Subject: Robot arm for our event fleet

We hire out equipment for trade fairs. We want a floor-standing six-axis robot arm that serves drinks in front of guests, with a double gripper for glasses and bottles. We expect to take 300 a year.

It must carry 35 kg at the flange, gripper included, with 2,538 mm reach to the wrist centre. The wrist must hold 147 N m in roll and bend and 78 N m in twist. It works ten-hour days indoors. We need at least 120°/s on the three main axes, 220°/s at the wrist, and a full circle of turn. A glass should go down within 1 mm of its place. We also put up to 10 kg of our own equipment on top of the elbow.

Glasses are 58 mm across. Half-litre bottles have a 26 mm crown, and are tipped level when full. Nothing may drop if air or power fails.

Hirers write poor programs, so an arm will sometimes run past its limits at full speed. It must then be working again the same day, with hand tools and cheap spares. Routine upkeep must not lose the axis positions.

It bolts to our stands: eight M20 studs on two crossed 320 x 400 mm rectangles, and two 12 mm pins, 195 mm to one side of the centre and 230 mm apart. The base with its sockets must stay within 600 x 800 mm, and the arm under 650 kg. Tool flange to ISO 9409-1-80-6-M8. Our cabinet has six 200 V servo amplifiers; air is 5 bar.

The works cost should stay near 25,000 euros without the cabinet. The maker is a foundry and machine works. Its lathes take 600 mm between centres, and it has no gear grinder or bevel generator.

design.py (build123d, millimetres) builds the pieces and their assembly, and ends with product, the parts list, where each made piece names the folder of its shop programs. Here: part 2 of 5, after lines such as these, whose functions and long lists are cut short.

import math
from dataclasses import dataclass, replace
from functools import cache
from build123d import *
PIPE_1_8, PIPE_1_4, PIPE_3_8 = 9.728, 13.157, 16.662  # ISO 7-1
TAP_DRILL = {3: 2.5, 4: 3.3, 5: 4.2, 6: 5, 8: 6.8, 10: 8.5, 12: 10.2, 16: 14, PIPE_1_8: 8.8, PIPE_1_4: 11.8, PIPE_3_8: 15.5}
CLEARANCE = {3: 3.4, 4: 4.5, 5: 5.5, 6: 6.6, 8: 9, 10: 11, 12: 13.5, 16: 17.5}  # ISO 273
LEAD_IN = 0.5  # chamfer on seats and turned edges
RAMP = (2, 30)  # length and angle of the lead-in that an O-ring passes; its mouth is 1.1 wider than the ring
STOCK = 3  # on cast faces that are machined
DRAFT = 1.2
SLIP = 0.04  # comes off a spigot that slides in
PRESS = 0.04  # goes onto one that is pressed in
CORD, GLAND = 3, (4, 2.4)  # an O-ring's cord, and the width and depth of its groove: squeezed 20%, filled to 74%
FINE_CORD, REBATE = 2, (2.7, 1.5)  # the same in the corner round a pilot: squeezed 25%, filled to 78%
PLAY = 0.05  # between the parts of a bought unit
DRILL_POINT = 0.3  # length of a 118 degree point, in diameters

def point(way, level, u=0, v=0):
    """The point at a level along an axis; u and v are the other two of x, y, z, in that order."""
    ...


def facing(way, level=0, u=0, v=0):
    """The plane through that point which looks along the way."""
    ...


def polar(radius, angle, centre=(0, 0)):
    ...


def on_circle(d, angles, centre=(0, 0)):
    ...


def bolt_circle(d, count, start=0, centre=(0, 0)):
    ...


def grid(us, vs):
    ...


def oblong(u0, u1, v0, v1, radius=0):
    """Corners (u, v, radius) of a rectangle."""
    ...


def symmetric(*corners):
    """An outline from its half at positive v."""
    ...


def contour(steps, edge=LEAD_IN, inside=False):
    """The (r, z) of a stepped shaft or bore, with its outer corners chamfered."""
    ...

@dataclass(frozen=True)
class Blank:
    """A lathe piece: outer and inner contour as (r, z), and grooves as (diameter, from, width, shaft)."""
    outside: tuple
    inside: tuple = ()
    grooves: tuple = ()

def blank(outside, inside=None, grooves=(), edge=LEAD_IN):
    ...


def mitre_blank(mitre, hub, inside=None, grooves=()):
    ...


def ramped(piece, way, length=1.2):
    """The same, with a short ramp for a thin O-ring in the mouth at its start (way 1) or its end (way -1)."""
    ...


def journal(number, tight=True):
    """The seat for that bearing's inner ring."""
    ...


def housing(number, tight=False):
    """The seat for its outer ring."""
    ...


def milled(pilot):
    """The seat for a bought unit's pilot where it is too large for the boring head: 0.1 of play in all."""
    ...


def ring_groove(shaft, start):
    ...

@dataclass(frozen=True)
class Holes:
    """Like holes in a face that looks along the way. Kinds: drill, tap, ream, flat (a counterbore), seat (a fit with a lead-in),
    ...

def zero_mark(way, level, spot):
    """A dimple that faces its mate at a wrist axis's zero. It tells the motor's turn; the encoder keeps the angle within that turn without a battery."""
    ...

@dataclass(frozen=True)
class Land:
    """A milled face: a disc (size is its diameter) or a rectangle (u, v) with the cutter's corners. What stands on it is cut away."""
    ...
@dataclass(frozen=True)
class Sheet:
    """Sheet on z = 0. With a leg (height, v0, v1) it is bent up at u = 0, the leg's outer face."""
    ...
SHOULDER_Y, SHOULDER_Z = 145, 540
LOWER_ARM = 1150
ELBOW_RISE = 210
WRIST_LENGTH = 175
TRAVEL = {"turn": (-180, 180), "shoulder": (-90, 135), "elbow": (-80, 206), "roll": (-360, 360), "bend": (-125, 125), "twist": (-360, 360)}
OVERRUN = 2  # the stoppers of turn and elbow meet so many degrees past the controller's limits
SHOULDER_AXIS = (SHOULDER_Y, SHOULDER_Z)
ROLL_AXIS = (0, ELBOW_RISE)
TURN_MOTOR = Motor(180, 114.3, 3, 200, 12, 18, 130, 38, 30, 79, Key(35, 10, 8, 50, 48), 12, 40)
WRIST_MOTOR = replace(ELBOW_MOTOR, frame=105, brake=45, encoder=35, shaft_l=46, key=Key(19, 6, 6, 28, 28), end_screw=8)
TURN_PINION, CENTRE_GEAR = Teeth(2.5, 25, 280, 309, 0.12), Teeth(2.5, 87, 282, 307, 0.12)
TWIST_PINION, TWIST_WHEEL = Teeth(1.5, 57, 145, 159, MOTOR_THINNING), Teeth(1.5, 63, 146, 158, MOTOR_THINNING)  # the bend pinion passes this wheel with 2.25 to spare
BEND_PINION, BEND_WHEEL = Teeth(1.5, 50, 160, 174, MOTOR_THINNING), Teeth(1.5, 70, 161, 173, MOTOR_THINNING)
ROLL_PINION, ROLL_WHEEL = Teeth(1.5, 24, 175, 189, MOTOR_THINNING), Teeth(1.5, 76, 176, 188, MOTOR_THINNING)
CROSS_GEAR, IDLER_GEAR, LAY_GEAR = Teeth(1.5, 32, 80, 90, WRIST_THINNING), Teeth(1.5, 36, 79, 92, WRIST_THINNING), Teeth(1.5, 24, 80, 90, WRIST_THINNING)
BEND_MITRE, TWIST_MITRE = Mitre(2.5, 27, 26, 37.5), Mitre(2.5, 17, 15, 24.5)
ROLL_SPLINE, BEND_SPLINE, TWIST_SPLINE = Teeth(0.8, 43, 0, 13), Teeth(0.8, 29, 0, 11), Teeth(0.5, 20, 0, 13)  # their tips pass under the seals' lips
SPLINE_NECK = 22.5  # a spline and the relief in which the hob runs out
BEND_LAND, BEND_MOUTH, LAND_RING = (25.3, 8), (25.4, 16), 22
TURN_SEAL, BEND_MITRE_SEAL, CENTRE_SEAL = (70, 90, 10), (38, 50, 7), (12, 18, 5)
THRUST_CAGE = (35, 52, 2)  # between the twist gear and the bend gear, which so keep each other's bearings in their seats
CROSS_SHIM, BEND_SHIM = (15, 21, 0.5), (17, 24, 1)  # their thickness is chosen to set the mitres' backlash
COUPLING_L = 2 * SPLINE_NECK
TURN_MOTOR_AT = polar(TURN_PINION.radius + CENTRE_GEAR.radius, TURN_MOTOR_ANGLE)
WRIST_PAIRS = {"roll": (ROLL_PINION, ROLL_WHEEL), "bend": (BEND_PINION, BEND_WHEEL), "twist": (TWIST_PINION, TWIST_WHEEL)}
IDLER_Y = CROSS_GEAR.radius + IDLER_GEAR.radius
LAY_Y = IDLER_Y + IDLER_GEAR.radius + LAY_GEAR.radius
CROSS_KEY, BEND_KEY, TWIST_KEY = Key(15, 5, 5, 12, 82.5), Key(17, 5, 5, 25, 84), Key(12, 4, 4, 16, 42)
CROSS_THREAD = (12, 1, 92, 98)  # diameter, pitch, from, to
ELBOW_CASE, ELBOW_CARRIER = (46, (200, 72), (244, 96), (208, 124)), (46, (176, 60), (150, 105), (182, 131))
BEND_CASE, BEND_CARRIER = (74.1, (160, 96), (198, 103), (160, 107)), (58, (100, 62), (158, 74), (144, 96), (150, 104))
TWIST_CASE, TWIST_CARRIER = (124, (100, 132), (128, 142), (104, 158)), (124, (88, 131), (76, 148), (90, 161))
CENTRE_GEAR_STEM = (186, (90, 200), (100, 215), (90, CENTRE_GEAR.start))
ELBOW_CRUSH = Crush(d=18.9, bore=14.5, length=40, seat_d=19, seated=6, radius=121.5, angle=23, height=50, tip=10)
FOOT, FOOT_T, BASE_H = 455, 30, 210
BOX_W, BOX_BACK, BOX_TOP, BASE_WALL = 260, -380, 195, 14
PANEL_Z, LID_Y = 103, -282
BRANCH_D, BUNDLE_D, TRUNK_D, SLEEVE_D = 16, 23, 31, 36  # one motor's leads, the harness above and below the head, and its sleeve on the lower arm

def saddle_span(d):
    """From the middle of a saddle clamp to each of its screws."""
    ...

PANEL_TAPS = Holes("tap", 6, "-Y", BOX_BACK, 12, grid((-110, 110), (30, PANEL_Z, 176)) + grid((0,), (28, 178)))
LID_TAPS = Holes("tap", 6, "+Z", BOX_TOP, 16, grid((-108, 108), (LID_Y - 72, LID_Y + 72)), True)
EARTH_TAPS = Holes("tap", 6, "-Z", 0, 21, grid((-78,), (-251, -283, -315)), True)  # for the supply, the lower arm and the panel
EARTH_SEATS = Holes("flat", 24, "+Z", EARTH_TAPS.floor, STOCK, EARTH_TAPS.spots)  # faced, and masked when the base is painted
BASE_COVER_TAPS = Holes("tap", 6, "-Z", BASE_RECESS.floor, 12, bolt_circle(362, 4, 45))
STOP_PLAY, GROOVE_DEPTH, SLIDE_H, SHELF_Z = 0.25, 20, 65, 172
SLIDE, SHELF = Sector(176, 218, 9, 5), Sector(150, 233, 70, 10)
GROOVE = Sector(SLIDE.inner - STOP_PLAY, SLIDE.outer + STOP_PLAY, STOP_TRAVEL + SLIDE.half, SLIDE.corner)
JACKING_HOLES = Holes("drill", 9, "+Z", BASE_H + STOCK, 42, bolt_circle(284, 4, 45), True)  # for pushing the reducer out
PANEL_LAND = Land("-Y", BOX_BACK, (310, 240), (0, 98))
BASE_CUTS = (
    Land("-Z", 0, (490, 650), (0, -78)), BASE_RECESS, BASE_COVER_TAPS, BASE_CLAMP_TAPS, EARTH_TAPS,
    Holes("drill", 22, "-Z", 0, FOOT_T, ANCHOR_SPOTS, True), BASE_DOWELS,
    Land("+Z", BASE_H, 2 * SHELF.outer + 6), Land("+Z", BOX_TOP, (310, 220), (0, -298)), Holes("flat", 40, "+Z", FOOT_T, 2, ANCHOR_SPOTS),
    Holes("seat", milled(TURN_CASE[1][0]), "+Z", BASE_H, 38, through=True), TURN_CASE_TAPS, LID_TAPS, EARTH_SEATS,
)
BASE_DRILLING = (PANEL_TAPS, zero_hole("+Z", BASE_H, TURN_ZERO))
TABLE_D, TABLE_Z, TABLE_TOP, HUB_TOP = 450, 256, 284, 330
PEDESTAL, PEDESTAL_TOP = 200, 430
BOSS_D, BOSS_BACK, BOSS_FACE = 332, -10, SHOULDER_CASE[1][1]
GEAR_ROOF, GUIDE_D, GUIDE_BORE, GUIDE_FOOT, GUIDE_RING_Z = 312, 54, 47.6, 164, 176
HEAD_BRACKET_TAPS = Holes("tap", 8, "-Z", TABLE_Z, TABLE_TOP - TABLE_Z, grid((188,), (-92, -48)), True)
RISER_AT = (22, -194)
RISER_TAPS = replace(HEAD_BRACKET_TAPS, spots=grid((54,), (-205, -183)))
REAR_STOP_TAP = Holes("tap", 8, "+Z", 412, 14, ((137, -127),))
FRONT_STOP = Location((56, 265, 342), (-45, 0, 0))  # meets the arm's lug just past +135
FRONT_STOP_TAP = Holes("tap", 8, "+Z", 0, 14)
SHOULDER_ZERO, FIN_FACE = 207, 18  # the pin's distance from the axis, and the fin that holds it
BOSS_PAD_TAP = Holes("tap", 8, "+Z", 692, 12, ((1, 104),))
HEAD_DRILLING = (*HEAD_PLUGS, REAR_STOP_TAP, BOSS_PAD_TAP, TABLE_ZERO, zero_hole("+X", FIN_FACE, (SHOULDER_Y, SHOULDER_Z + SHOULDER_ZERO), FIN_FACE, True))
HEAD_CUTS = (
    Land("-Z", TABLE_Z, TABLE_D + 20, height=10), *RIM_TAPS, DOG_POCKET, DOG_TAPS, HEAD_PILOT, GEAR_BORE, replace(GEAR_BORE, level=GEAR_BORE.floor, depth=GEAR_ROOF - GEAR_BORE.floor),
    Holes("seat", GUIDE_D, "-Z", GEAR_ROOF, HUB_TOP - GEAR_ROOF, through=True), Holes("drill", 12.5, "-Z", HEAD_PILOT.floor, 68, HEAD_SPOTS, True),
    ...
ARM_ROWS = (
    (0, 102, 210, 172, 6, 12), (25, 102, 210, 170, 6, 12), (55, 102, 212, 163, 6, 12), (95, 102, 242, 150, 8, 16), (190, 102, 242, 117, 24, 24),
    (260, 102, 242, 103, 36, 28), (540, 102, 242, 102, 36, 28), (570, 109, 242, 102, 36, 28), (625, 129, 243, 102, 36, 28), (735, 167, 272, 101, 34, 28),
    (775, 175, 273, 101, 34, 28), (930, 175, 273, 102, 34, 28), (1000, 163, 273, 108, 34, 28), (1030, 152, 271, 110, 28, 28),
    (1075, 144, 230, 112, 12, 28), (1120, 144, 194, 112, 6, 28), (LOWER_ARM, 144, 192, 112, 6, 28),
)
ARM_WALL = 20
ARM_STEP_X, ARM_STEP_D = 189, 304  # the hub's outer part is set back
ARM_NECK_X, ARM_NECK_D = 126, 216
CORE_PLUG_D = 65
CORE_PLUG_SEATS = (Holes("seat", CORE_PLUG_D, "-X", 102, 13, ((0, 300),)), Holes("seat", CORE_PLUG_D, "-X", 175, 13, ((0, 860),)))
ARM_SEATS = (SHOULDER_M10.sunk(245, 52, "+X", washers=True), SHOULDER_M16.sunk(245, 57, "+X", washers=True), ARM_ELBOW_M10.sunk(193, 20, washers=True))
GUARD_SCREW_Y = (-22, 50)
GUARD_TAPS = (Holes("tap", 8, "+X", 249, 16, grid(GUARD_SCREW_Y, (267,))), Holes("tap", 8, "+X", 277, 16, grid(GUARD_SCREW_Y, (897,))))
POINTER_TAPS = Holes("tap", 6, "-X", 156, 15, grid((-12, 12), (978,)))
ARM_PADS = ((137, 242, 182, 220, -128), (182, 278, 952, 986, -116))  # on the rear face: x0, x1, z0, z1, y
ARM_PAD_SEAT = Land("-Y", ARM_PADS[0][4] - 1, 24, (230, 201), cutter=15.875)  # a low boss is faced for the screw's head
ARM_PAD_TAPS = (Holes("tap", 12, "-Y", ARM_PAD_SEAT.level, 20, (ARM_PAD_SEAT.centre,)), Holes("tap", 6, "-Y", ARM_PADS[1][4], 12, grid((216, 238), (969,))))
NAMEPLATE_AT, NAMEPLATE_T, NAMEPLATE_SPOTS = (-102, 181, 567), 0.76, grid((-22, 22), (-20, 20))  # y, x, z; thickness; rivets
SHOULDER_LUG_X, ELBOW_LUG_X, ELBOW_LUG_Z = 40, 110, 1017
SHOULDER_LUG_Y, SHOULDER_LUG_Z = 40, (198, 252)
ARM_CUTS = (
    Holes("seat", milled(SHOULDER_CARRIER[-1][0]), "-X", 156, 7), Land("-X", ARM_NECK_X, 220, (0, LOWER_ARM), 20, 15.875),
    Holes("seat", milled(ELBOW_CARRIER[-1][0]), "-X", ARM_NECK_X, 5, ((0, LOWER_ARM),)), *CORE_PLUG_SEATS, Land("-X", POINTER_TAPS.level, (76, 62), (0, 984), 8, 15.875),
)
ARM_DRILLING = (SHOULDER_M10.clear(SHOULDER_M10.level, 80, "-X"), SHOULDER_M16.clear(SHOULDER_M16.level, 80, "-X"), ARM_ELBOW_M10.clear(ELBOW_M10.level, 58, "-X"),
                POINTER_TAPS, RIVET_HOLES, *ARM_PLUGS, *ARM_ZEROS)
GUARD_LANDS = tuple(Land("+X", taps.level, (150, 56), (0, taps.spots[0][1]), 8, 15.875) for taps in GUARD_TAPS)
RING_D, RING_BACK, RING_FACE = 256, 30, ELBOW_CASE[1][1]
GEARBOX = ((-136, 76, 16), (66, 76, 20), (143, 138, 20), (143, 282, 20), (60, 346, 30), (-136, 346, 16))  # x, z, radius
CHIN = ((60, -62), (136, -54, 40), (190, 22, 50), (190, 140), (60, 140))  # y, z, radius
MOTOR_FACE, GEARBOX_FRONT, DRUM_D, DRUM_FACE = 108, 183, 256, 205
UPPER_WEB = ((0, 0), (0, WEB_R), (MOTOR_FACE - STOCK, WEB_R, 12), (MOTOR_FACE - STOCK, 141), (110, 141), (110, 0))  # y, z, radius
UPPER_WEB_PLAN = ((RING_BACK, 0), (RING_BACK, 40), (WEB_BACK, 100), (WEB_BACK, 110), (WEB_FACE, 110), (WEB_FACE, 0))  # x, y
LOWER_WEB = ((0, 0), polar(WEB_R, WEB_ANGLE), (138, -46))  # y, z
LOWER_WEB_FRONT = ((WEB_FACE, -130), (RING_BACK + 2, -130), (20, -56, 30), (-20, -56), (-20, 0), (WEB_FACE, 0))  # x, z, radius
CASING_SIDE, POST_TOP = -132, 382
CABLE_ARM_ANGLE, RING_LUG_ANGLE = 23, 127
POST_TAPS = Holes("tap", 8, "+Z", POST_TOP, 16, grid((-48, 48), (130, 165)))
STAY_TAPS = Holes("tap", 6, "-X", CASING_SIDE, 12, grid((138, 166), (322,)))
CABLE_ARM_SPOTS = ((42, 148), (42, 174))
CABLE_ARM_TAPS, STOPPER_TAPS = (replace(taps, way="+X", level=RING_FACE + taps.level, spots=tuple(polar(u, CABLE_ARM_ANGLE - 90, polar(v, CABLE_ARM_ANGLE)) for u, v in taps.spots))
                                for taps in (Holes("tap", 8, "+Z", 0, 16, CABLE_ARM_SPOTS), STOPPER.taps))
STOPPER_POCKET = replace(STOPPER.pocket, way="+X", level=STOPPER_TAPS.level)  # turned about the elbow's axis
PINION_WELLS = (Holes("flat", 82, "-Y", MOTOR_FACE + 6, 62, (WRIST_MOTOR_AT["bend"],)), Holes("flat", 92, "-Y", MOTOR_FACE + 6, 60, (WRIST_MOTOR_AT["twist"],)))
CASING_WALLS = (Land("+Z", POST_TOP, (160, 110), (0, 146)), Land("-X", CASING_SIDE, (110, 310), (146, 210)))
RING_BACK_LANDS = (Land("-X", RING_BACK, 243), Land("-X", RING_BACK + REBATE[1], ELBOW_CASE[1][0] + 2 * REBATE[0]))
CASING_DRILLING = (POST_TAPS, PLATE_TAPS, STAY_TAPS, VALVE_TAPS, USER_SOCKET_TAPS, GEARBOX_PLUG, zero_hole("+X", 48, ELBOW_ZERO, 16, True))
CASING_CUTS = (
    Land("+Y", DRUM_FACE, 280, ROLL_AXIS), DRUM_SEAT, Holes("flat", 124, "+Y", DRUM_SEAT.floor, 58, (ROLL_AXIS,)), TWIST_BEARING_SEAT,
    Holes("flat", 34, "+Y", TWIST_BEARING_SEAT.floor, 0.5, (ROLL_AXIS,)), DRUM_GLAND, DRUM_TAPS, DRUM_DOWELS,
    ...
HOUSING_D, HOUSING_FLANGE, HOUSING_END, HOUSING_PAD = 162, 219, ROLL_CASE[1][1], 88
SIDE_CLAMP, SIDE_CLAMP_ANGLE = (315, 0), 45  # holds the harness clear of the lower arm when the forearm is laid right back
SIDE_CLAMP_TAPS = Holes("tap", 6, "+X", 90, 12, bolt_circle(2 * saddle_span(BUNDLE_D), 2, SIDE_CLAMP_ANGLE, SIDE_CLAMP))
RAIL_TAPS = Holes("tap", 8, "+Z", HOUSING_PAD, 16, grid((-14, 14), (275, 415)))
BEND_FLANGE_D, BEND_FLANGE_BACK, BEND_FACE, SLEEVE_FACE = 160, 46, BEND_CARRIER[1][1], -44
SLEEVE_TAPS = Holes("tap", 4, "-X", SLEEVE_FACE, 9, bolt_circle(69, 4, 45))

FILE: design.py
CHEEK = symmetric((-52, 49, 18), (40, 55, 80), (128, 36, 14))  # y, z, radius
CHEEK_IN, CHEEK_FACE, COVER_TOP, GASKET_T = -52, -76, -104, 0.5
TILT_RING_D, TILT_RING_IN, TILT_RING_FACE = 200, 76, BEND_CASE[1][1]
BARREL_D, BARREL_FACE = 128, TWIST_CASE[1][1]
COVER_TAPS = Holes("tap", 5, "-X", CHEEK_FACE, 13, grid((-38,), (-37, 37)) + grid((36,), (-44, 44)) + grid((92,), (-34, 34)))
TILT_RING_TAPS = Holes("tap", 6, "+X", TILT_RING_FACE, 14, bolt_circle(182, 12, 15))
BARREL_TAPS = Holes("tap", 5, "+Y", BARREL_FACE, 13, bolt_circle(115, 8, 22.5))
TILT_PLUG = Holes("tap", PIPE_1_8, "+Z", 65, 43, ((0, 112),), True)  # lets grease through to the twist reducer
TILT_PLUG_WELL = Holes("drill", 12, "+Z", TILT_PLUG.level, 10, TILT_PLUG.spots)  # sinks the taper plug to where the bridge is thick
TILT_CUTS = (
    Land("+X", TILT_RING_FACE, (270, 230), (15, 0)), Holes("seat", milled(BEND_CASE[1][0]), "+X", TILT_RING_FACE, 21, through=True), TILT_RING_TAPS,
    Land("-X", CHEEK_FACE, (220, 140), (38, 0)), Holes("seat", housing(6912), "-X", CHEEK_FACE, 13), Holes("seat", 80, "-X", CHEEK_FACE + 13, 12, through=True),
    Holes("flat", 54, "-X", CHEEK_FACE, 3, ((LAY_Y, 0),)), Holes("seat", 48, "-X", CHEEK_FACE + 3, 63, ((LAY_Y, 0),)),
    Holes("ream", 10, "-X", CHEEK_FACE, 16, ((IDLER_Y, 0),)), COVER_TAPS,
    Land("+Y", BARREL_FACE, 150), Holes("sealed", TWIST_CASE[1][0], "+Y", BARREL_FACE, 9), Holes("flat", 49, "+Y", BARREL_FACE - 9, 20), BARREL_TAPS,
)
COVER_SEATS = COVER_TAPS.sunk(COVER_TOP, 13)
COVER_PLUG = Holes("tap", PIPE_1_8, "-X", COVER_TOP, 12, ((20, 22),), True)
COVER_ROOMS = (Holes("flat", 79, "+X", CHEEK_FACE, 16), Holes("flat", 62, "+X", CHEEK_FACE, 19, ((IDLER_Y, 0),)), Holes("flat", 44, "+X", CHEEK_FACE, 16, ((LAY_Y, 0),)),
               Holes("flat", 26, "+X", CHEEK_FACE - 16, 7, ((0, 0), (LAY_Y, 0))))
GEAR_COVER_CUTS = (Land("+X", CHEEK_FACE - GASKET_T, (220, 140), (38, 0)), *COVER_ROOMS, COVER_SEATS, COVER_TAPS.clear(COVER_SEATS.floor, 15), COVER_PLUG)
BEND_COVER_SEATS = TILT_RING_TAPS.sunk(114, 5, "+Z")
BEND_COVER_PLUG = Holes("tap", PIPE_1_8, "+Z", 120, 10, through=True)  # the bend's grease goes in here
BEND_COVER_CUTS = (BEND_COVER_SEATS, TILT_RING_TAPS.clear(BEND_COVER_SEATS.floor, 6, "+Z"), BEND_COVER_PLUG)
TWIST_COVER_SEATS = replace(BARREL_TAPS.sunk(158, 6, "+Z"), d=9)  # close round the heads, so that a wall stands between them and the bore
TWIST_COVER_CUTS = (TWIST_COVER_SEATS, BARREL_TAPS.clear(TWIST_COVER_SEATS.floor, 10, "+Z"), zero_mark("+Z", TWIST_COVER_SEATS.level, (-56, 0)))
SLEEVE_HOLES = SLEEVE_TAPS.clear(49, 5, "+Z")
SPACER_TAP = Holes("tap", 4, "+X", 20, 7, ((0, 53),), True)

# Tool flange to ISO 9409-1-80-6-M8.
# On either face a pilot centres, and a diamond pin, relieved toward the axis, only sets the angle
FLANGE_D, FLANGE_BORE = 100, 50
TWIST_CARRIER_TAPS = Holes("tap", 8, "+Z", TWIST_CARRIER[-1][1], 12.5, bolt_circle(68, 6)[1:])  # they hold 440 N m by friction, oiled
CARRIER_DOWEL = Holes("ream", 6, "+Z", TWIST_CARRIER[-1][1], 8, on_circle(60, (0,)))
FLANGE_TAPS = Holes("tap", 8, "+Z", WRIST_LENGTH, 14, bolt_circle(80, 6, 30), True)
FLANGE_SEATS = TWIST_CARRIER_TAPS.sunk(WRIST_LENGTH, 8.5)
FLANGE_DOWEL = Holes("ream", 8, "+Z", WRIST_LENGTH, 14, on_circle(80, (0,)), True)
PIN_COLLAR_D, PIN_COLLAR_T = 10, 2  # its holes go through, so this pin has a collar that is caught between flange and adapter
FLANGE_CUTS = (FLANGE_SEATS, TWIST_CARRIER_TAPS.clear(FLANGE_SEATS.floor, 5.5), FLANGE_TAPS, FLANGE_DOWEL, replace(FLANGE_DOWEL, d=CARRIER_DOWEL.d, spots=CARRIER_DOWEL.spots))
FLANGE_MARK = zero_mark("+X", FLANGE_D / 2, (0, 164))
FLANGE_PLUG = Holes("tap", PIPE_1_8, "+Z", 169, 8, through=True)  # the twist reducer's outlet


PINION_START = MOTOR_FACE + WRIST_MOTOR.pilot_h
SLEEVE_BORE = (39, (housing(6902), 46), (24.5, 68), (housing(6902), -CHEEK_FACE))
GUIDE_TUBE = blank((GUIDE_FOOT, (GUIDE_D - 0.3, CENTRE_GEAR_STEM[0] + 1), (57, GEAR_ROOF), (GUIDE_D + 2 * PRESS, HUB_TOP + 1)), (GUIDE_FOOT, (GUIDE_BORE, HUB_TOP + 1)), edge=1)
TURN_PINION_BLANK = blank((TURN_PINION.start, (TURN_PINION.tip, 400), (70, 427)), (TURN_PINION.start, (44, 350), (TURN_MOTOR.key.shaft, 427)), ((55, TURN_PINION.end, 24, TURN_PINION.tip),))
WRIST_PINION_BLANKS = {axis: blank((PINION_START, (31, teeth.start), (teeth.tip, teeth.end)), (PINION_START, (WRIST_MOTOR.key.shaft, teeth.end)))
                       for axis, (teeth, _) in WRIST_PAIRS.items()}
TWIST_WHEEL_BLANK = blank((131, (journal(6004), 143), (26, TWIST_WHEEL.start), (TWIST_WHEEL.tip, TWIST_WHEEL.end)), (131, (TWIST_SPLINE.bore, TWIST_WHEEL.end)))
THRUST_Y = TWIST_WHEEL.end + 0.3
BEND_WHEEL_BLANK = blank((THRUST_Y + 0.3, (THRUST_CAGE[0] - 0.1, THRUST_Y + THRUST_CAGE[2]), (54, BEND_WHEEL.start), (BEND_WHEEL.tip, BEND_WHEEL.end), (34, 176), (journal(6806), 194)),
                         (THRUST_Y + 0.3, (BEND_SPLINE.bore, 186), (BEND_MOUTH[0], 194)), ring_groove(30, 190))  # its mouth guides the bend shaft while the twist spline enters
ROLL_WHEEL_BLANK = blank((ROLL_WHEEL.start, (ROLL_WHEEL.tip, ROLL_WHEEL.end), (55, 192), (journal(6810), 218)), (ROLL_WHEEL.start, (housing(6806), 190), (39.6, 196), (ROLL_SPLINE.bore, 218)), ring_groove(50, 206))
BEND_COUPLING = ramped(blank((-BEND_LAND[1], (29, 18), (journal(6806), 26), (31.5, COUPLING_L)), (-BEND_LAND[1], (BEND_MOUTH[0], BEND_MOUTH[1] - BEND_LAND[1]), (BEND_SPLINE.bore, COUPLING_L))), 1)
TWIST_COUPLING = blank((0, (16.5, COUPLING_L)), (0, (TWIST_SPLINE.bore, COUPLING_L)))
BEND_DRIVER_END = 130
BEND_DRIVER = ramped(mitre_blank(BEND_MITRE, ((44, 42), (journal(6808), 90), (BEND_MITRE_SEAL[0], BEND_DRIVER_END)),
                                 (BEND_MITRE.front, (housing(6902), 64), (26, 98), (BEND_SPLINE.bore, BEND_DRIVER_END - BEND_MOUTH[1]), (BEND_MOUTH[0], BEND_DRIVER_END)), ring_groove(40, 84)), -1)
BEND_FOLLOWER = mitre_blank(BEND_MITRE, ((26, BEND_FACE - BEND_SHIM[2]), (BEND_KEY.shaft, 99)))
TWIST_DRIVER_SPLINE = replace(TWIST_SPLINE, start=88, end=101)
TWIST_DRIVER = mitre_blank(TWIST_MITRE, ((19, 28), (journal(6902), 78.5), (TWIST_SPLINE.tip, TWIST_DRIVER_SPLINE.end)),
                           grooves=(*ring_groove(15, 64), (TWIST_SPLINE.relief, 78.5, SPLINE_NECK - TWIST_SPLINE.end, TWIST_SPLINE.tip)))
CROSS_MITRE = mitre_blank(TWIST_MITRE, ((19, 39 - CROSS_SHIM[2]), (journal(6902), 89.5), (CROSS_THREAD[0], CROSS_THREAD[3])), grooves=((10.4, 89.5, 2.5, CROSS_THREAD[0]),))
TWIST_FOLLOWER = mitre_blank(TWIST_MITRE, ((18, TWIST_CASE[0] - LAY_Y), (TWIST_KEY.shaft, 52)))
BEND_END_TAP, TWIST_END_TAP = Holes("tap", 6, "+Z", 99, 12), Holes("tap", 5, "+Z", 52, 10)
CROSS_GEAR_BLANK, LAY_GEAR_BLANK = (blank((75, (23, teeth.start), (teeth.tip, teeth.end)), (75, (CROSS_KEY.shaft, teeth.end))) for teeth in (CROSS_GEAR, LAY_GEAR))
IDLER_BLANK = blank((IDLER_GEAR.start, (IDLER_GEAR.tip, IDLER_GEAR.end)), (IDLER_GEAR.start, (housing(6900, tight=True), 91), (19, IDLER_GEAR.end)), edge=0.3)
IDLER_PIN = blank((62, (10 + PRESS, -CHEEK_FACE), (13.6, IDLER_GEAR.start), (journal(6900, tight=False), 93.5)), grooves=ring_groove(10, 91), edge=0.3)
CROSS_SLEEVE = blank((39, (50 - SLIP, -SLEEVE_FACE), (78, 49), (journal(6912), -CHEEK_FACE)), SLEEVE_BORE)
LAY_SLEEVE = blank((39, (48 + PRESS, 73), (53.8, -CHEEK_FACE)), SLEEVE_BORE)
BEARING_SPACER = blank((46, (18.4, 68)), (46, (15.1, 68)), edge=0.3)  # the gear nut clamps through it, not through the balls
BEND_COLLAR = blank((49, (52 - 0.1, 77)), (49, (45, 77)), ((49, 59.5, 7, 52),))
TWIST_COLLAR = blank((35, (28 - 0.1, 57)), (35, (22, 57)), ((26, 50.5, 5, 28),))
BEND_COVER = Blank(((99.5, 103), (TILT_RING_D / 2, 103.5), (TILT_RING_D / 2, 112), (98, 114), (82, 114), (68, 120)),
                   tuple(contour((103, (160 + 2 * REBATE[0], 103 + REBATE[1]), (160.05, 110), (0, 120)), 0.3, True)))
TWIST_COVER_BORE = (142, (104.1, 158))  # its outer chamfer is the smaller one, and leaves a land beside the counterbores
TWIST_COVER = Blank(tuple(contour((142, (BARREL_D, 158)), 1)), (*contour(TWIST_COVER_BORE, 1, True)[:2], *contour(TWIST_COVER_BORE, LEAD_IN, True)[2:]))
TOOL_FLANGE = blank((159, (FLANGE_D, WRIST_LENGTH)), (159, (TWIST_CARRIER[-1][0], 161), (0, FLANGE_PLUG.level), (FLANGE_BORE, WRIST_LENGTH)))
CRUSH_CUP = blank((0, (ELBOW_CRUSH.d, ELBOW_CRUSH.length)), edge=0.3)

# ---------------------------------------------------------------- gripper (z from the flange's face, x up)

ADAPTER_T = 12
ADAPTER = blank((-4, (FLANGE_BORE - SLIP, 0), (FLANGE_D, ADAPTER_T)))
GLASS_GRIPPER, BOTTLE_GRIPPER = (48, 64, 88), (48, 104, 62)  # thick, wide, long
JAW_Y, JAW_STROKE, JAW_L = 20, 8, 22
BOTTLE_WAIST, BOTTLE_GUIDE_Z = 96, 38  # the bottle gripper's body is narrower under its jaws' guide
GLASS_FOOT_TAPS = Holes("tap", 5, "-Z", 0, 12, grid((-11, 11), (-13, 13)))
GLASS_SIDE_TAPS = Holes("tap", 5, "+X", GLASS_GRIPPER[0] / 2, 10, grid((-20, 20), (26, 44)))
BOTTLE_FOOT_TAPS = Holes("tap", 5, "-Z", 0, 10, grid((-12, 12), (-43, 43)))
JAW_TAPS = Holes("tap", 4, "+X", 0, 10, grid((0,), (7, 16)))
ADAPTER_SEATS = GLASS_FOOT_TAPS.sunk(-4, 6)
PIN_COLLAR_ROOM = Holes("flat", PIN_COLLAR_D + 1, "-Z", 0, PIN_COLLAR_T + 0.2, FLANGE_DOWEL.spots)
ADAPTER_CUTS = (ADAPTER_SEATS, GLASS_FOOT_TAPS.clear(2, 10), FLANGE_TAPS.clear(0, ADAPTER_T, "-Z"), replace(FLANGE_DOWEL, way="-Z", level=0, depth=ADAPTER_T), PIN_COLLAR_ROOM)
BOTTLE_Z, GRIPPER_PLATE_T = 94, 12
GRIPPER_PLATE = symmetric((28, 32, 6), (62, 32, 10), (72, 52, 6), (122, 52, 6))  # z, y, radius
GRIPPER_PLATE_HOLES = (Holes("drill", CLEARANCE[5], "+Z", GRIPPER_PLATE_T, GRIPPER_PLATE_T, tuple((ADAPTER_T + z, y) for y, z in GLASS_SIDE_TAPS.spots), True),
                       Holes("drill", CLEARANCE[5], "+Z", GRIPPER_PLATE_T, GRIPPER_PLATE_T, tuple((BOTTLE_Z + x, y) for x, y in BOTTLE_FOOT_TAPS.spots), True))
GLASS_FINGER_T, BOTTLE_FINGER_T = 16, 22
# The glass fingers open to 64 at their tips, and their vees close to 55.3, so that they also hold an undersized glass of 58. The bottle fingers open to 32, and close under a crown of 26.
GLASS_FINGER = ((-7, 1, 2), (9, 1, 2), (28, 36, 10), (28, 72, 10), (19, 86, 3), (11.5, 82, 2), (16.5, 62, 20), (9.5, 34, 10), (-7, 22, 2))
# Their vees, at 35 degrees, hold a bottle's neck against 1.8 N m without friction; a full half-litre bottle tipped level puts 1.3 on it.
BOTTLE_FINGER = ((-7, 1, 1), (26, 1, 1), (26, 7, 2), (13, 10, 6), (13, 25, 6), (25, 35, 3), (25, 46, 3), (-4, 46, 1), (-4, 43.6, 1), (2, 35, 6), (-7, 22, 3))
GLASS_FINGER_HOLES = JAW_TAPS.clear(GLASS_FINGER_T, GLASS_FINGER_T, "+Z")
BOTTLE_FINGER_HOLES = replace(JAW_TAPS.clear(BOTTLE_FINGER_T, BOTTLE_FINGER_T, "+Z"), d=4.1)  # a close fit: the screws' shanks carry the grip

# ---------------------------------------------------------------- sheet pieces and the board


def sheet_holes(taps, thickness, spots=None):
    return Holes("drill", CLEARANCE[taps.d], "+Z", thickness, thickness, spots or taps.spots, True)


def sheet_taps(size, thickness, spots):
    return Holes("tap", size, "+Z", thickness, thickness, spots, True)


def saddle_spots(d, centre, angle=0):
    return bolt_circle(2 * saddle_span(d), 2, angle, centre)


def socket_spots(length):
    return grid((-16, 16), (-length / 2, length / 2))


THIN, THICK, HEAVY = 4.76, 6.35, 7.94  # a tapped plate is as thick as its screws
SOCKET_X, AIR_X = (-72, -20, 32), 78  # power, encoders, user wires
SOCKET_DEPTH = 14
SOCKET_L = (130, 103, 103)  # between the screws of their heavy-duty housings: sizes 24 B, 16 B and 16 B
SOCKET_TAPS = sheet_taps(4, THIN, tuple((x + u, PANEL_Z + v) for x, length in zip(SOCKET_X, SOCKET_L) for u, v in socket_spots(length)))
PANEL_EARTH_TAP = sheet_taps(5, THIN, ((AIR_X, 52),))
PANEL = Sheet(THIN, oblong(-121, 121, 18, 188, 6), (sheet_holes(PANEL_TAPS, THIN), SOCKET_TAPS, PANEL_EARTH_TAP, Holes("drill", 22.4, "+Z", THIN, THIN, ((AIR_X, PANEL_Z),), True)),
              tuple(oblong(x - 17.5, x + 17.5, PANEL_Z - length / 2 + 9, PANEL_Z + length / 2 - 9, 3) for x, length in zip(SOCKET_X, SOCKET_L)))
BASE_COVER = Sheet(3.04, oblong(-190, 190, -190, 190, 189), (sheet_holes(BASE_COVER_TAPS, 3.04),))  # the trunk's lower bow lies on it
BATTERY_PLATE_TAPS = sheet_taps(4, THICK, grid((-62, 62), (-42, 42)))
LID = Sheet(THICK, oblong(-121, 121, -85, 85, 8), (sheet_holes(LID_TAPS, THICK, tuple((x, y - LID_Y) for x, y in LID_TAPS.spots)), BATTERY_PLATE_TAPS), (oblong(-55, 55, -36, 36, 5),))
BOARD, BOARD_T, BOARD_HOLE, BOARD_X, STANDOFF_L = (50, 60), 1.6, 3.2, -24, 8
BOARD_SPOTS = grid((-20, 20), (-25, 25))
BATTERY_D, BATTERY_X = 15, 30
STANDOFF_TAPS = sheet_taps(3, THIN, tuple((BOARD_X + x, y) for x, y in BOARD_SPOTS))
BATTERY_PLATE = Sheet(THIN, oblong(-70, 70, -50, 50, 5), (sheet_holes(BATTERY_PLATE_TAPS, THIN), STANDOFF_TAPS, sheet_taps(4, THIN, saddle_spots(BATTERY_D, (BATTERY_X, 0)))))
GUARD_CLAMPS = ((-45, -32, 15), (20, -168, 5))  # u, v and angle, on the lower and on the upper guard
GUARD = Sheet(THICK, oblong(-85, 85, -185, 20, 10), (sheet_holes(GUARD_TAPS[0], THICK, grid(GUARD_SCREW_Y, (0,))), sheet_taps(6, THICK, sum((saddle_spots(SLEEVE_D, (u, v), angle) for u, v, angle in GUARD_CLAMPS), ()))))
HEAD_BRACKET_AT, HEAD_CLAMP, HEAD_CLAMP_ANGLE = (262, -70), (0, 68), 45
HEAD_BRACKET = Sheet(THICK, ((0, -42), (88, -42, 8), (88, 42, 8), (0, 42)), (sheet_holes(HEAD_BRACKET_TAPS, THICK, tuple((HEAD_BRACKET_AT[0] - x, HEAD_BRACKET_AT[1] - y) for x, y in HEAD_BRACKET_TAPS.spots)),),
                     leg=(112, -42, 42), leg_holes=(Holes("tap", 6, "-X", 0, THICK, saddle_spots(SLEEVE_D, HEAD_CLAMP, HEAD_CLAMP_ANGLE), True),))
CABLE_ARM_CLAMP, CABLE_ARM_SLANT = (286, 210), 5  # the bundle leaves it a little outward, so that its slack swings round clear of the arm
CABLE_ARM = Sheet(HEAVY, ((0, 264), (27, 264, 3), (27, 134, 8), (63, 134, 8), (63, 308, 8), (0, 308)), (sheet_holes(CABLE_ARM_TAPS, HEAVY, CABLE_ARM_SPOTS),),
                  leg=(CABLE_ARM_CLAMP[1] + 36, 264, 308), leg_holes=(Holes("tap", 6, "-X", 0, HEAVY, saddle_spots(BUNDLE_D, CABLE_ARM_CLAMP, 90 - CABLE_ARM_SLANT), True),))
POINTER_Z = 1014
POINTER = Sheet(THIN, ((0, -22), (52, -22, 5), (52, 22, 5), (0, 22)), (sheet_holes(POINTER_TAPS, THIN, tuple((POINTER_Z - z, y) for y, z in POINTER_TAPS.spots)),), leg=(80, -22, 22))
TOP_CLAMP = (0, 72)
TOP_PLATE = Sheet(THICK, oblong(-66, 66, 30, 186, 8), (sheet_holes(POST_TAPS, THICK), sheet_taps(6, THICK, saddle_spots(BUNDLE_D, TOP_CLAMP, 90))))
STAY_CLAMP = (-45, 327)
STAY = Sheet(THICK, ((-62, 294, 6), (-26, 294, 6), (-14, 301, 6), (180, 301, 6), (180, 343, 6), (2, 343, 10), (-28, 360, 6), (-62, 360, 6)),
             (sheet_holes(STAY_TAPS, THICK), sheet_taps(6, THICK, saddle_spots(BUNDLE_D, STAY_CLAMP, 90))))
RAIL = Sheet(THICK, oblong(-27, 27, 260, 522, 6), (sheet_holes(RAIL_TAPS, THICK), sheet_taps(6, THICK, grid((-14, 14), (508,)))))
GASKET = Sheet(GASKET_T, CHEEK, (sheet_holes(COVER_TAPS, GASKET_T),), (symmetric((-39.5, 47.5, 39), (118, 18.3, 21.5)),))
NAMEPLATE = Sheet(NAMEPLATE_T, oblong(-27, 27, -25, 25, 3), (Holes("drill", 2.8, "+Z", NAMEPLATE_T, NAMEPLATE_T, NAMEPLATE_SPOTS, True),))
ZERO_PLATE = Sheet(NAMEPLATE_T, symmetric((2, 0, 0.5), (6, 3, 0.5), (6, 17, 1), (-6, 17, 1)))  # its notch points at the forearm's mark when the wrist is straight
RISER_CLAMP, RISER_SLOPE = (0, 128), 35  # the trunk comes down into it from its upper bow
RISER = Sheet(THICK, ((0, -24), (44, -24, 6), (44, 24, 6), (0, 24)), (sheet_holes(RISER_TAPS, THICK, tuple((x - RISER_AT[0], y - RISER_AT[1]) for x, y in RISER_TAPS.spots)),),
              leg=(164, -24, 24), leg_holes=(Holes("tap", 6, "-X", 0, THICK, saddle_spots(TRUNK_D, RISER_CLAMP, 90 + RISER_SLOPE), True),))


# ---------------------------------------------------------------- features


def outline(corners, plane=Plane.XY):
    """A sketch through corners (u, v) or (u, v, radius)."""
    with BuildSketch() as sketch:
        with BuildLine():
            Polyline(*[corner[:2] for corner in corners], close=True)
        make_face()
        for u, v, radius in (corner for corner in corners if len(corner) > 2 and corner[2]):
            fillet(sketch.vertices().sort_by_distance((u, v, 0))[0], radius)
    return plane * sketch.sketch

def prism(axis, start, end, corners, draft=0, mode=Mode.ADD):
    """Extrudes an outline along X, Y or Z; with draft it narrows toward the end."""
    plane = facing({"X": "+X", "Y": "-Y", "Z": "+Z"}[axis], start)
    along = point(axis, end - start).normalized()
    face = outline(corners, plane).face()
    face = face if face.normal_at().dot(along) > 0 else -face
    return extrude(face, abs(end - start), dir=along, taper=draft, mode=mode)


def revolved(profile, plane=Plane.XY, mode=Mode.ADD):
    """Revolves a closed profile of (r, z) about the plane's normal."""
    return revolve(outline(profile, Plane(plane.origin, plane.x_dir, -plane.y_dir)), Axis(plane.origin, plane.z_dir), mode=mode)


def solid_of(chain, plane=Plane.XY, mode=Mode.ADD):
    """Revolves an outer contour of (r, z), closed to the axis."""
    return revolved([(0, chain[0][1]), *chain, (0, chain[-1][1])], plane, mode)


def stepped(steps, plane=Plane.XY, edge=0, mode=Mode.ADD):
    return solid_of(contour(steps, edge), plane, mode)


def loosened(steps):
    """The room in which a stepped part turns."""
    start, *rest = steps
    after = [d for d, _ in rest[1:]] + [0]
    return (start - PLAY, *((d + 2 * PLAY, z + math.copysign(PLAY, d - other)) for (d, z), other in zip(rest, after)))


def piloted(steps, k):
    """The same steps, with the clearance taken off the one that locates the part."""
    steps = list(steps)
    steps[k] = (steps[k][0] - SLIP, steps[k][1])
    return tuple(steps)


def groove(d, start, width, outside):
    revolved(oblong(d / 2, outside / 2 + 0.1, start, start + width), mode=Mode.SUBTRACT)


def turned(blank):
    """A lathe piece with its grooves."""
    if blank.inside:
        revolved([*blank.outside, *blank.inside[::-1]])
    else:
        solid_of(blank.outside)
    for sizes in blank.grooves:
        groove(*sizes)


@cache
def hole_cutter(holes):
    """One hole, from z = 0 down."""
    r, depth = holes.d / 2, holes.depth
    if holes.kind == "gland":
        chain = [(r + (CORD + side * GLAND[0]) / 2, z) for side, z in ((1, 0), (1, -depth), (-1, -depth), (-1, 0))]
    elif holes.kind == "seat":
        chain = [(r + LEAD_IN, 0), (r, -LEAD_IN), (r, -depth), (0, -depth)]
    elif holes.kind == "sealed":
        chain = [(r + RAMP[0] * math.tan(math.radians(RAMP[1])), 0), (r, -RAMP[0]), (r, -depth), (0, -depth)]
    elif holes.through or holes.kind == "flat":
        chain = [(r, 0), (r, -depth), (0, -depth)]
    elif holes.kind == "drill":
        chain = [(r, 0), (r, -depth), (0, -depth - DRILL_POINT * holes.d)]
    else:
        core, deep = (TAP_DRILL[holes.d], holes.drilled) if holes.kind == "tap" else (holes.d - 0.2, depth + 0.5)
        chain = [(r, 0), (r, -depth), (core / 2, -depth), (core / 2, -deep), (0, -deep - DRILL_POINT * core)]
    with BuildPart() as cutter:
        revolved(chain if holes.kind == "gland" else [(0, 0), *chain])
    return cutter.part


def machine(cuts, frame=Location()):
    """Cuts the lands, then the holes."""
    holes = []
    for cut in cuts:
        if isinstance(cut, Holes):
            holes += [place * hole_cutter(cut) for place in cut.places(frame)]
            continue
        with BuildSketch(frame * facing(cut.way, cut.level, *cut.centre).location) as land:
            if isinstance(cut.size, tuple):
                RectangleRounded(*cut.size, cut.cutter / 2)
            else:
                Circle(cut.size / 2)
        extrude(land.sketch, cut.height, mode=Mode.SUBTRACT)
    if holes:
        add(holes, mode=Mode.SUBTRACT)


def evenly(rows, count):
    """Rows at even steps, on curves that pass through the given ones and never overshoot them."""
    rates = [[(v - u) / (b[0] - a[0]) for u, v in zip(a, b)] for a, b in zip(rows, rows[1:])]
    slopes = [rates[0], *([2 * p * q / (p + q) if p * q > 0 else 0 for p, q in zip(a, b)] for a, b in zip(rates, rates[1:])), rates[-1]]
    for i in range(count):
        at = rows[0][0] + i * (rows[-1][0] - rows[0][0]) / (count - 1)
        k = max(j for j in range(len(rows) - 1) if rows[j][0] <= at)
        h = rows[k + 1][0] - rows[k][0]
        t = (at - rows[k][0]) / h
        yield [(1 + 2 * t) * (1 - t) ** 2 * a + t * (1 - t) ** 2 * h * p + t * t * (3 - 2 * t) * b + t * t * (t - 1) * h * q
               for a, b, p, q in zip(rows[k], rows[k + 1], slopes[k], slopes[k + 1])]


# ---------------------------------------------------------------- castings: the outside as cast, the cored rooms, the machined piece


@cache
def base_form():
    with BuildPart() as form:
        prism("Z", -STOCK, FOOT_T, oblong(-FOOT / 2, FOOT / 2, -FOOT / 2, FOOT / 2, 30), DRAFT)
        solid_of([(200, 0), (199, FOOT_T + 1), (192, FOOT_T + 8, 10), (183, 176, 8), (178, 182), (177, BASE_H + STOCK)])
        prism("Z", -STOCK, BOX_TOP + STOCK, oblong(-BOX_W / 2 - 4, BOX_W / 2 + 4, BOX_BACK - 6, -100, 8), DRAFT)
        extrude(Plane.XY.offset(SHELF_Z) * SHELF.sketch, BASE_H + STOCK - SHELF_Z, taper=DRAFT)
    return form.part


@cache
def base_room():
    """Open at the bottom, with the windows for the panel and the lid; it runs on into the core prints."""
    inner = BOX_W / 2 - BASE_WALL
    with BuildPart() as room:
        solid_of([(168, -45), (170, -STOCK), (161, 172, 14), (127, 172), (127, BASE_H + STOCK), (124, BASE_H + 40)])
        prism("Y", BOX_BACK + 20, -90, oblong(-inner, inner, BASE_WALL, 168, 8))
        prism("Y", BOX_BACK + 20, -195, oblong(-inner, inner, 100, BOX_TOP - 16, 8))
        prism("Y", BOX_BACK - 10, BOX_BACK + 25, oblong(-100, 100, PANEL_Z - 64, PANEL_Z + 64, 12))
        prism("Z", 150, BOX_TOP + 35, oblong(-96, 96, LID_Y - 62, LID_Y + 62, 14), DRAFT)
        for spot in EARTH_TAPS.spots:
            solid_of([(11, 0), (10, EARTH_SEATS.level)], facing("+Z", 0, *spot), Mode.SUBTRACT)
    return room.part


def make_base():
    with BuildPart() as base:
        add(base_form())
        add(base_room(), mode=Mode.SUBTRACT)
        machine((*BASE_CUTS, PANEL_LAND, *BASE_DRILLING, JACKING_HOLES))
        extrude(Plane.XY.offset(BASE_H) * GROOVE.sketch, -GROOVE_DEPTH, mode=Mode.SUBTRACT)
    return base.part


@cache
def head_form():
    x, y = TURN_MOTOR_AT
    low = TABLE_Z - STOCK
    stop_y, stop_z = FRONT_STOP.position.Y, FRONT_STOP.position.Z
    with BuildPart() as form:
        prism("Z", low, PEDESTAL_TOP + STOCK, oblong(x - PEDESTAL / 2, x + PEDESTAL / 2, y - PEDESTAL / 2, y + PEDESTAL / 2, 28), DRAFT)
        solid_of([(35, HUB_TOP), (38, PEDESTAL_TOP + 10)], mode=Mode.SUBTRACT)  # the cables rise here
        solid_of([(TABLE_D / 2, low), (TABLE_D / 2 - 1, TABLE_TOP, 4), (168, TABLE_TOP, 5), (152, HUB_TOP, 8)])
        solid_of([(133, BOSS_BACK - STOCK), (134, -8), (150, -8, 4), (151, 12), (BOSS_D / 2, 12, 6), (BOSS_D / 2, BOSS_FACE + STOCK)], facing("+X", 0, *SHOULDER_AXIS))
        neck = ((48, 270), (205, 270), (stop_y + 22, stop_z - 34, 6), (stop_y + 22, stop_z - 22), (stop_y - 28, stop_z + 28, 12), (262, 450), (48, 450))
        prism("X", -4, 74, neck)
        prism("Y", 135, 155, ((0, 280), (-40, 280), (-40, 345, 10), (0, 400)))  # rib under the shoulder motor
        prism("Z", low, REAR_STOP_TAP.level, oblong(82, 158, -156, -99, 10), DRAFT)  # post for the rear buffer
        prism("X", 0, FIN_FACE, oblong(SHOULDER_Y - 16, SHOULDER_Y + 16, 680, SHOULDER_Z + SHOULDER_ZERO + 9, 6))  # fin for the zero pin
        prism("X", -7, 14, oblong(80, SHOULDER_Y, 660, BOSS_PAD_TAP.level, 4))  # pad behind it
        prism("X", 16, BOSS_FACE - 2, oblong(-22, 10, 455, 473, 3))  # ledge under the rear plug
    return form.part


@cache
def head_gear_room():
    """The centre gear's chamber and the pinion's well"""
    with BuildPart() as room:
        solid_of([(108, TABLE_Z - 45), (110, TABLE_Z - STOCK), (109, GEAR_ROOF - STOCK), (24, GEAR_ROOF - STOCK), (23, HUB_TOP + 30)])
        well = [(76, 275, 10), (76, 404, 10), (40, 408), (40, PEDESTAL_TOP + STOCK), (38, PEDESTAL_TOP + 40)]
        solid_of(well, facing("+Z", 0, *TURN_MOTOR_AT))
    return room.part


@cache
def head_boss_room():
    with BuildPart() as room:
        solid_of([(31, BOSS_BACK - 20), (31, 28), (135, 28, 5), (135, BOSS_FACE + 20)], facing("+X", 0, *SHOULDER_AXIS))
    return room.part


def make_turning_head():
    with BuildPart() as head:
        add(head_form())
        add([head_gear_room(), head_boss_room()], mode=Mode.SUBTRACT)
        machine(HEAD_CUTS + HEAD_DRILLING)
        machine([FRONT_STOP_TAP], FRONT_STOP)
    return head.part


def arm_section(z, inner, outer, half, inner_r, outer_r):
    """Both broad faces fall away from the parting, at y = 0, by the draft."""
    lean = half * math.tan(math.radians(DRAFT))
    return outline(symmetric((inner, 0, 0), (inner + lean, half, inner_r), (outer - lean, half, outer_r), (outer, 0, 0)), Plane.XY.offset(z))


def stop_flank(limit, side):
    """Where a cup of the elbow's stopper lands past that limit, from the neck out to the lug's foot."""
    angle = CABLE_ARM_ANGLE + limit + side * (OVERRUN + ELBOW_CRUSH.angle)
    start = polar(ELBOW_CRUSH.tip, angle + side * 90, (0, LOWER_ARM))
    reach = (ELBOW_LUG_Z - start[1]) / math.sin(math.radians(angle))
    return [polar(95, angle, start), (*polar(reach, angle, start), 2)][::-side]


@cache
def arm_form():
    with BuildPart() as step:
        prism("Z", -200, 184, symmetric((ARM_STEP_X, 0, 0), (ARM_STEP_X - 200 * math.tan(math.radians(DRAFT)), 200, 0), (260, 200, 0)))
        prism("X", 170, 260, ((-100, 184), (-ARM_STEP_D / 2 - 42, -ARM_STEP_D / 2, ARM_STEP_D / 2 - 6), (ARM_STEP_D / 2 + 42, -ARM_STEP_D / 2, ARM_STEP_D / 2 - 6), (100, 184)), mode=Mode.SUBTRACT)
    with BuildPart() as bosses:
        stepped((ARM_NECK_X - STOCK, (ARM_NECK_D, 160)), facing("+X", 0, 0, LOWER_ARM))
        for x0, x1, z0, z1, y in ARM_PADS:
            prism("Y", 0, y, oblong(x0 - 3, x1 + 3, z0 - 3, z1 + 3, 9), DRAFT)
        solid_of([(11.5, -2), (10.5, STOCK)], facing("-Y", ARM_PAD_SEAT.level, *ARM_PAD_SEAT.centre))
        prism("Y", 0, 118, oblong(160, 218, 1000, 1044, 8), DRAFT)  # pad on the front face
        down, back = TRAVEL["elbow"]
        prism("X", ELBOW_LUG_X, 170, (*stop_flank(down, -1), (0, ELBOW_LUG_Z - 1.3), *stop_flank(back, 1)))  # the elbow's stop lug
        for way in (-1, 1):
            prism("Y", 0, SHOULDER_LUG_Y * way, oblong(SHOULDER_LUG_X, 130, *SHOULDER_LUG_Z, 6), DRAFT)  # the shoulder's stop lug
            prism("Y", 0, 56 * way, oblong(168, 185, 924, 946, 3), DRAFT)  # pad under the pointer
            prism("Y", 0, 26 * way, oblong(POINTER_TAPS.level - STOCK, 185, 960, 1014, 3), DRAFT)
            for taps in GUARD_TAPS:
                z = taps.spots[0][1]
                prism("Y", 0, 62 * way, oblong(taps.level - 12, taps.level + STOCK, z - 18, z + 18, 3), DRAFT)
    with BuildPart() as form:
        loft([arm_section(*row) for row in evenly(ARM_ROWS, 47)])
        for row, way in ((ARM_ROWS[0], -1), (ARM_ROWS[-1], 1)):  # the round ends
            half = split(arm_section(*row), Plane.ZX, mode=Mode.PRIVATE)
            revolve(half.faces(), Axis((0, 0, row[0]), (way, 0, 0)), 180)
        add(step.part, mode=Mode.SUBTRACT)
        add(bosses.solids())
    return form.part


@cache
def arm_rooms():
    """The hollow beam with its two core holes, the recess for the shoulder reducer, the pocket for the elbow screws and the hollow of the elbow's hub."""
    rows = [(z, inner + ARM_WALL, outer - ARM_WALL, half - ARM_WALL, 16, 14) for z, inner, outer, half, *_ in evenly(ARM_ROWS, 47) if 195 < z < 1030]
    with BuildPart() as beam:
        loft([arm_section(*row) for row in rows])
        prism("X", 176, 220, ((-96, 134, 8), (96, 134, 8), (78, 215), (-78, 215)))  # it ends above the upper screws, so the hub is solid round their counterbores
        for seat in CORE_PLUG_SEATS:
            stepped((seat.level - 50, (CORE_PLUG_D - 2 * STOCK, seat.level + 35)), facing("+X", 0, *seat.spots[0]))
    with BuildPart() as recess:
        solid_of([(163, 50), (163, 115), (143, 115), (143, 156, 3), (66, 156), (64, 188, 8)], facing("+X"))
    with BuildPart() as pocket:
        prism("X", 188, 330, oblong(-62, 62, 1058, 1135, 22))
    with BuildPart() as eye:
        solid_of([(62, 100), (60, 166, 10)], facing("+X", 0, 0, LOWER_ARM))
    return beam.part, recess.part, pocket.part, eye.part


def make_lower_arm():
    with BuildPart() as arm:
        add(arm_form())
        add(list(arm_rooms()), mode=Mode.SUBTRACT)
        machine((*ARM_CUTS, ARM_PAD_SEAT, *ARM_DRILLING, *GUARD_LANDS, *ARM_SEATS, *GUARD_TAPS, *ARM_PAD_TAPS))
    return arm.part


@cache
def casing_form():
    back = MOTOR_FACE - STOCK
    with BuildPart() as upper_web:
        prism("X", 0, RING_FACE, UPPER_WEB)
        prism("Z", 0, ELBOW_RISE, UPPER_WEB_PLAN, mode=Mode.INTERSECT)
    with BuildPart() as lower_web:
        prism("X", -RING_FACE, RING_FACE, LOWER_WEB)
        prism("Y", 0, DRUM_FACE, LOWER_WEB_FRONT, mode=Mode.INTERSECT)
    with BuildPart() as chin:  # in front of the elbow motor
        prism("Y", back, DRUM_FACE, ((-76, -58, 30), (RING_FACE + STOCK, -58), (RING_FACE + STOCK, 130), (-104, 130)), DRAFT)
        prism("X", -120, 90, CHIN, mode=Mode.INTERSECT)
        fillet([edge for edge in chin.edges() if edge.bounding_box().max.X < -30 and edge.bounding_box().min.Y > back + 1], 12)
        add([upper_web.part, lower_web.part])
        stepped((-120, (246, RING_BACK)), facing("+X"), mode=Mode.SUBTRACT)
    with BuildPart() as form:
        prism("Y", back, GEARBOX_FRONT, GEARBOX, DRAFT)
        fillet(form.faces().sort_by(Axis.Y)[-1].edges(), 6)
        add(chin.part)
        solid_of([(DRUM_D / 2 + 1, GEARBOX_FRONT - 5), (DRUM_D / 2, DRUM_FACE + STOCK)], facing("+Y", 0, *ROLL_AXIS))
        stepped((RING_BACK - STOCK, (RING_D, RING_FACE + STOCK - 0.5)), facing("+X"), edge=2)
        prism("X", 38, 70, (polar(120, RING_LUG_ANGLE - 19), (*polar(156, RING_LUG_ANGLE - 7), 8), (*polar(156, RING_LUG_ANGLE + 7), 8), polar(120, RING_LUG_ANGLE + 33)))  # lug on the ring
        prism("X", 32, 48, (polar(120, 246), (*polar(176, 256), 6), (*polar(176, 268), 6), polar(120, 284)))  # zero-mark lug
        prism("Y", 160, 194, oblong(-14, 14, 6, 32, 5), 3)  # pad on the chin
        for x in (-48, 48):
            prism("Y", back, GEARBOX_FRONT - 2, oblong(x - 13, x + 13, 330, POST_TOP + STOCK, 3), DRAFT)
    return form.part


@cache
def casing_rooms():
    """The gear chamber, and the ring's bore with the hollow of the chin"""
    with BuildPart() as gears:
        prism("Y", 137, 168, ((-112, 96, 12), (58, 96, 12), (122, 148, 12), (122, 272, 12), (52, 326, 12), (-112, 326, 12)))
        solid_of([(34, 125), (32, 146)], facing("+Y", 0, *ROLL_AXIS), Mode.SUBTRACT)  # boss for the twist shaft's bearing
        solid_of([(58, 146), (59, DRUM_FACE + STOCK), (57, DRUM_FACE + 45)], facing("+Y", 0, *ROLL_AXIS))
        for well in PINION_WELLS:
            r = well.d / 2 - STOCK
            solid_of([(r - 2, MOTOR_FACE - 40), (r, MOTOR_FACE - STOCK), (r - 1, well.floor - STOCK)], facing("+Y", 0, *well.spots[0]))
    with BuildPart() as ring:
        stepped((0, (ELBOW_CASE[1][0] - 2 * STOCK, 90)), facing("+X"))
        prism("X", -64, 22, ((90, -38), (130, -38, 20), (174, 26, 30), (174, 62, 10), (90, 62)))
        prism("X", 20, 35, ((136, -20, 4), (170, 28, 20), (170, 58, 8), (136, 58, 8)))
    return gears.part, ring.part


def make_elbow_casing():
    with BuildPart() as casing:
        add(casing_form())
        add(list(casing_rooms()), mode=Mode.SUBTRACT)
        machine((*CASING_CUTS, *CASING_WALLS, *RING_BACK_LANDS, *CASING_DRILLING, STOPPER_TAPS))
        machine([STOPPER_POCKET], Rot(X=CABLE_ARM_ANGLE - 90))
    return casing.part


@cache
def roll_housing_form():
    r = HOUSING_D / 2
    with BuildPart() as form:
        solid_of([(42, 189), (43, 198), (103, 198.5), (104, 202), (DRUM_D / 2, 202.5), (DRUM_D / 2, HOUSING_FLANGE, 3), (104, HOUSING_FLANGE + 1, 3),
                  (r + 2, 256, 20), (r - 1, 428, 10), (r + 3, 434), (r + 3, HOUSING_END + STOCK)], facing("+Y"))
        for y in sorted({y for _, y in RAIL_TAPS.spots}):
            prism("Z", 60, HOUSING_PAD + STOCK, oblong(-28, 28, y - 14, y + 14, 6), 2)
        for way in (-1, 1):
            prism("Z", 0, 26 * way, oblong(64, SIDE_CLAMP_TAPS.level + STOCK, SIDE_CLAMP[0] - 28, SIDE_CLAMP[0] + 28, 3), DRAFT)
    return form.part


@cache
def roll_housing_room():
    with BuildPart() as room:
        solid_of([(29, 140), (29, 222), (62, 226, 8), (62, 292), (69, 304), (67, 388), (62, 398), (62, HOUSING_END + 60)], facing("+Y"))
    return room.part
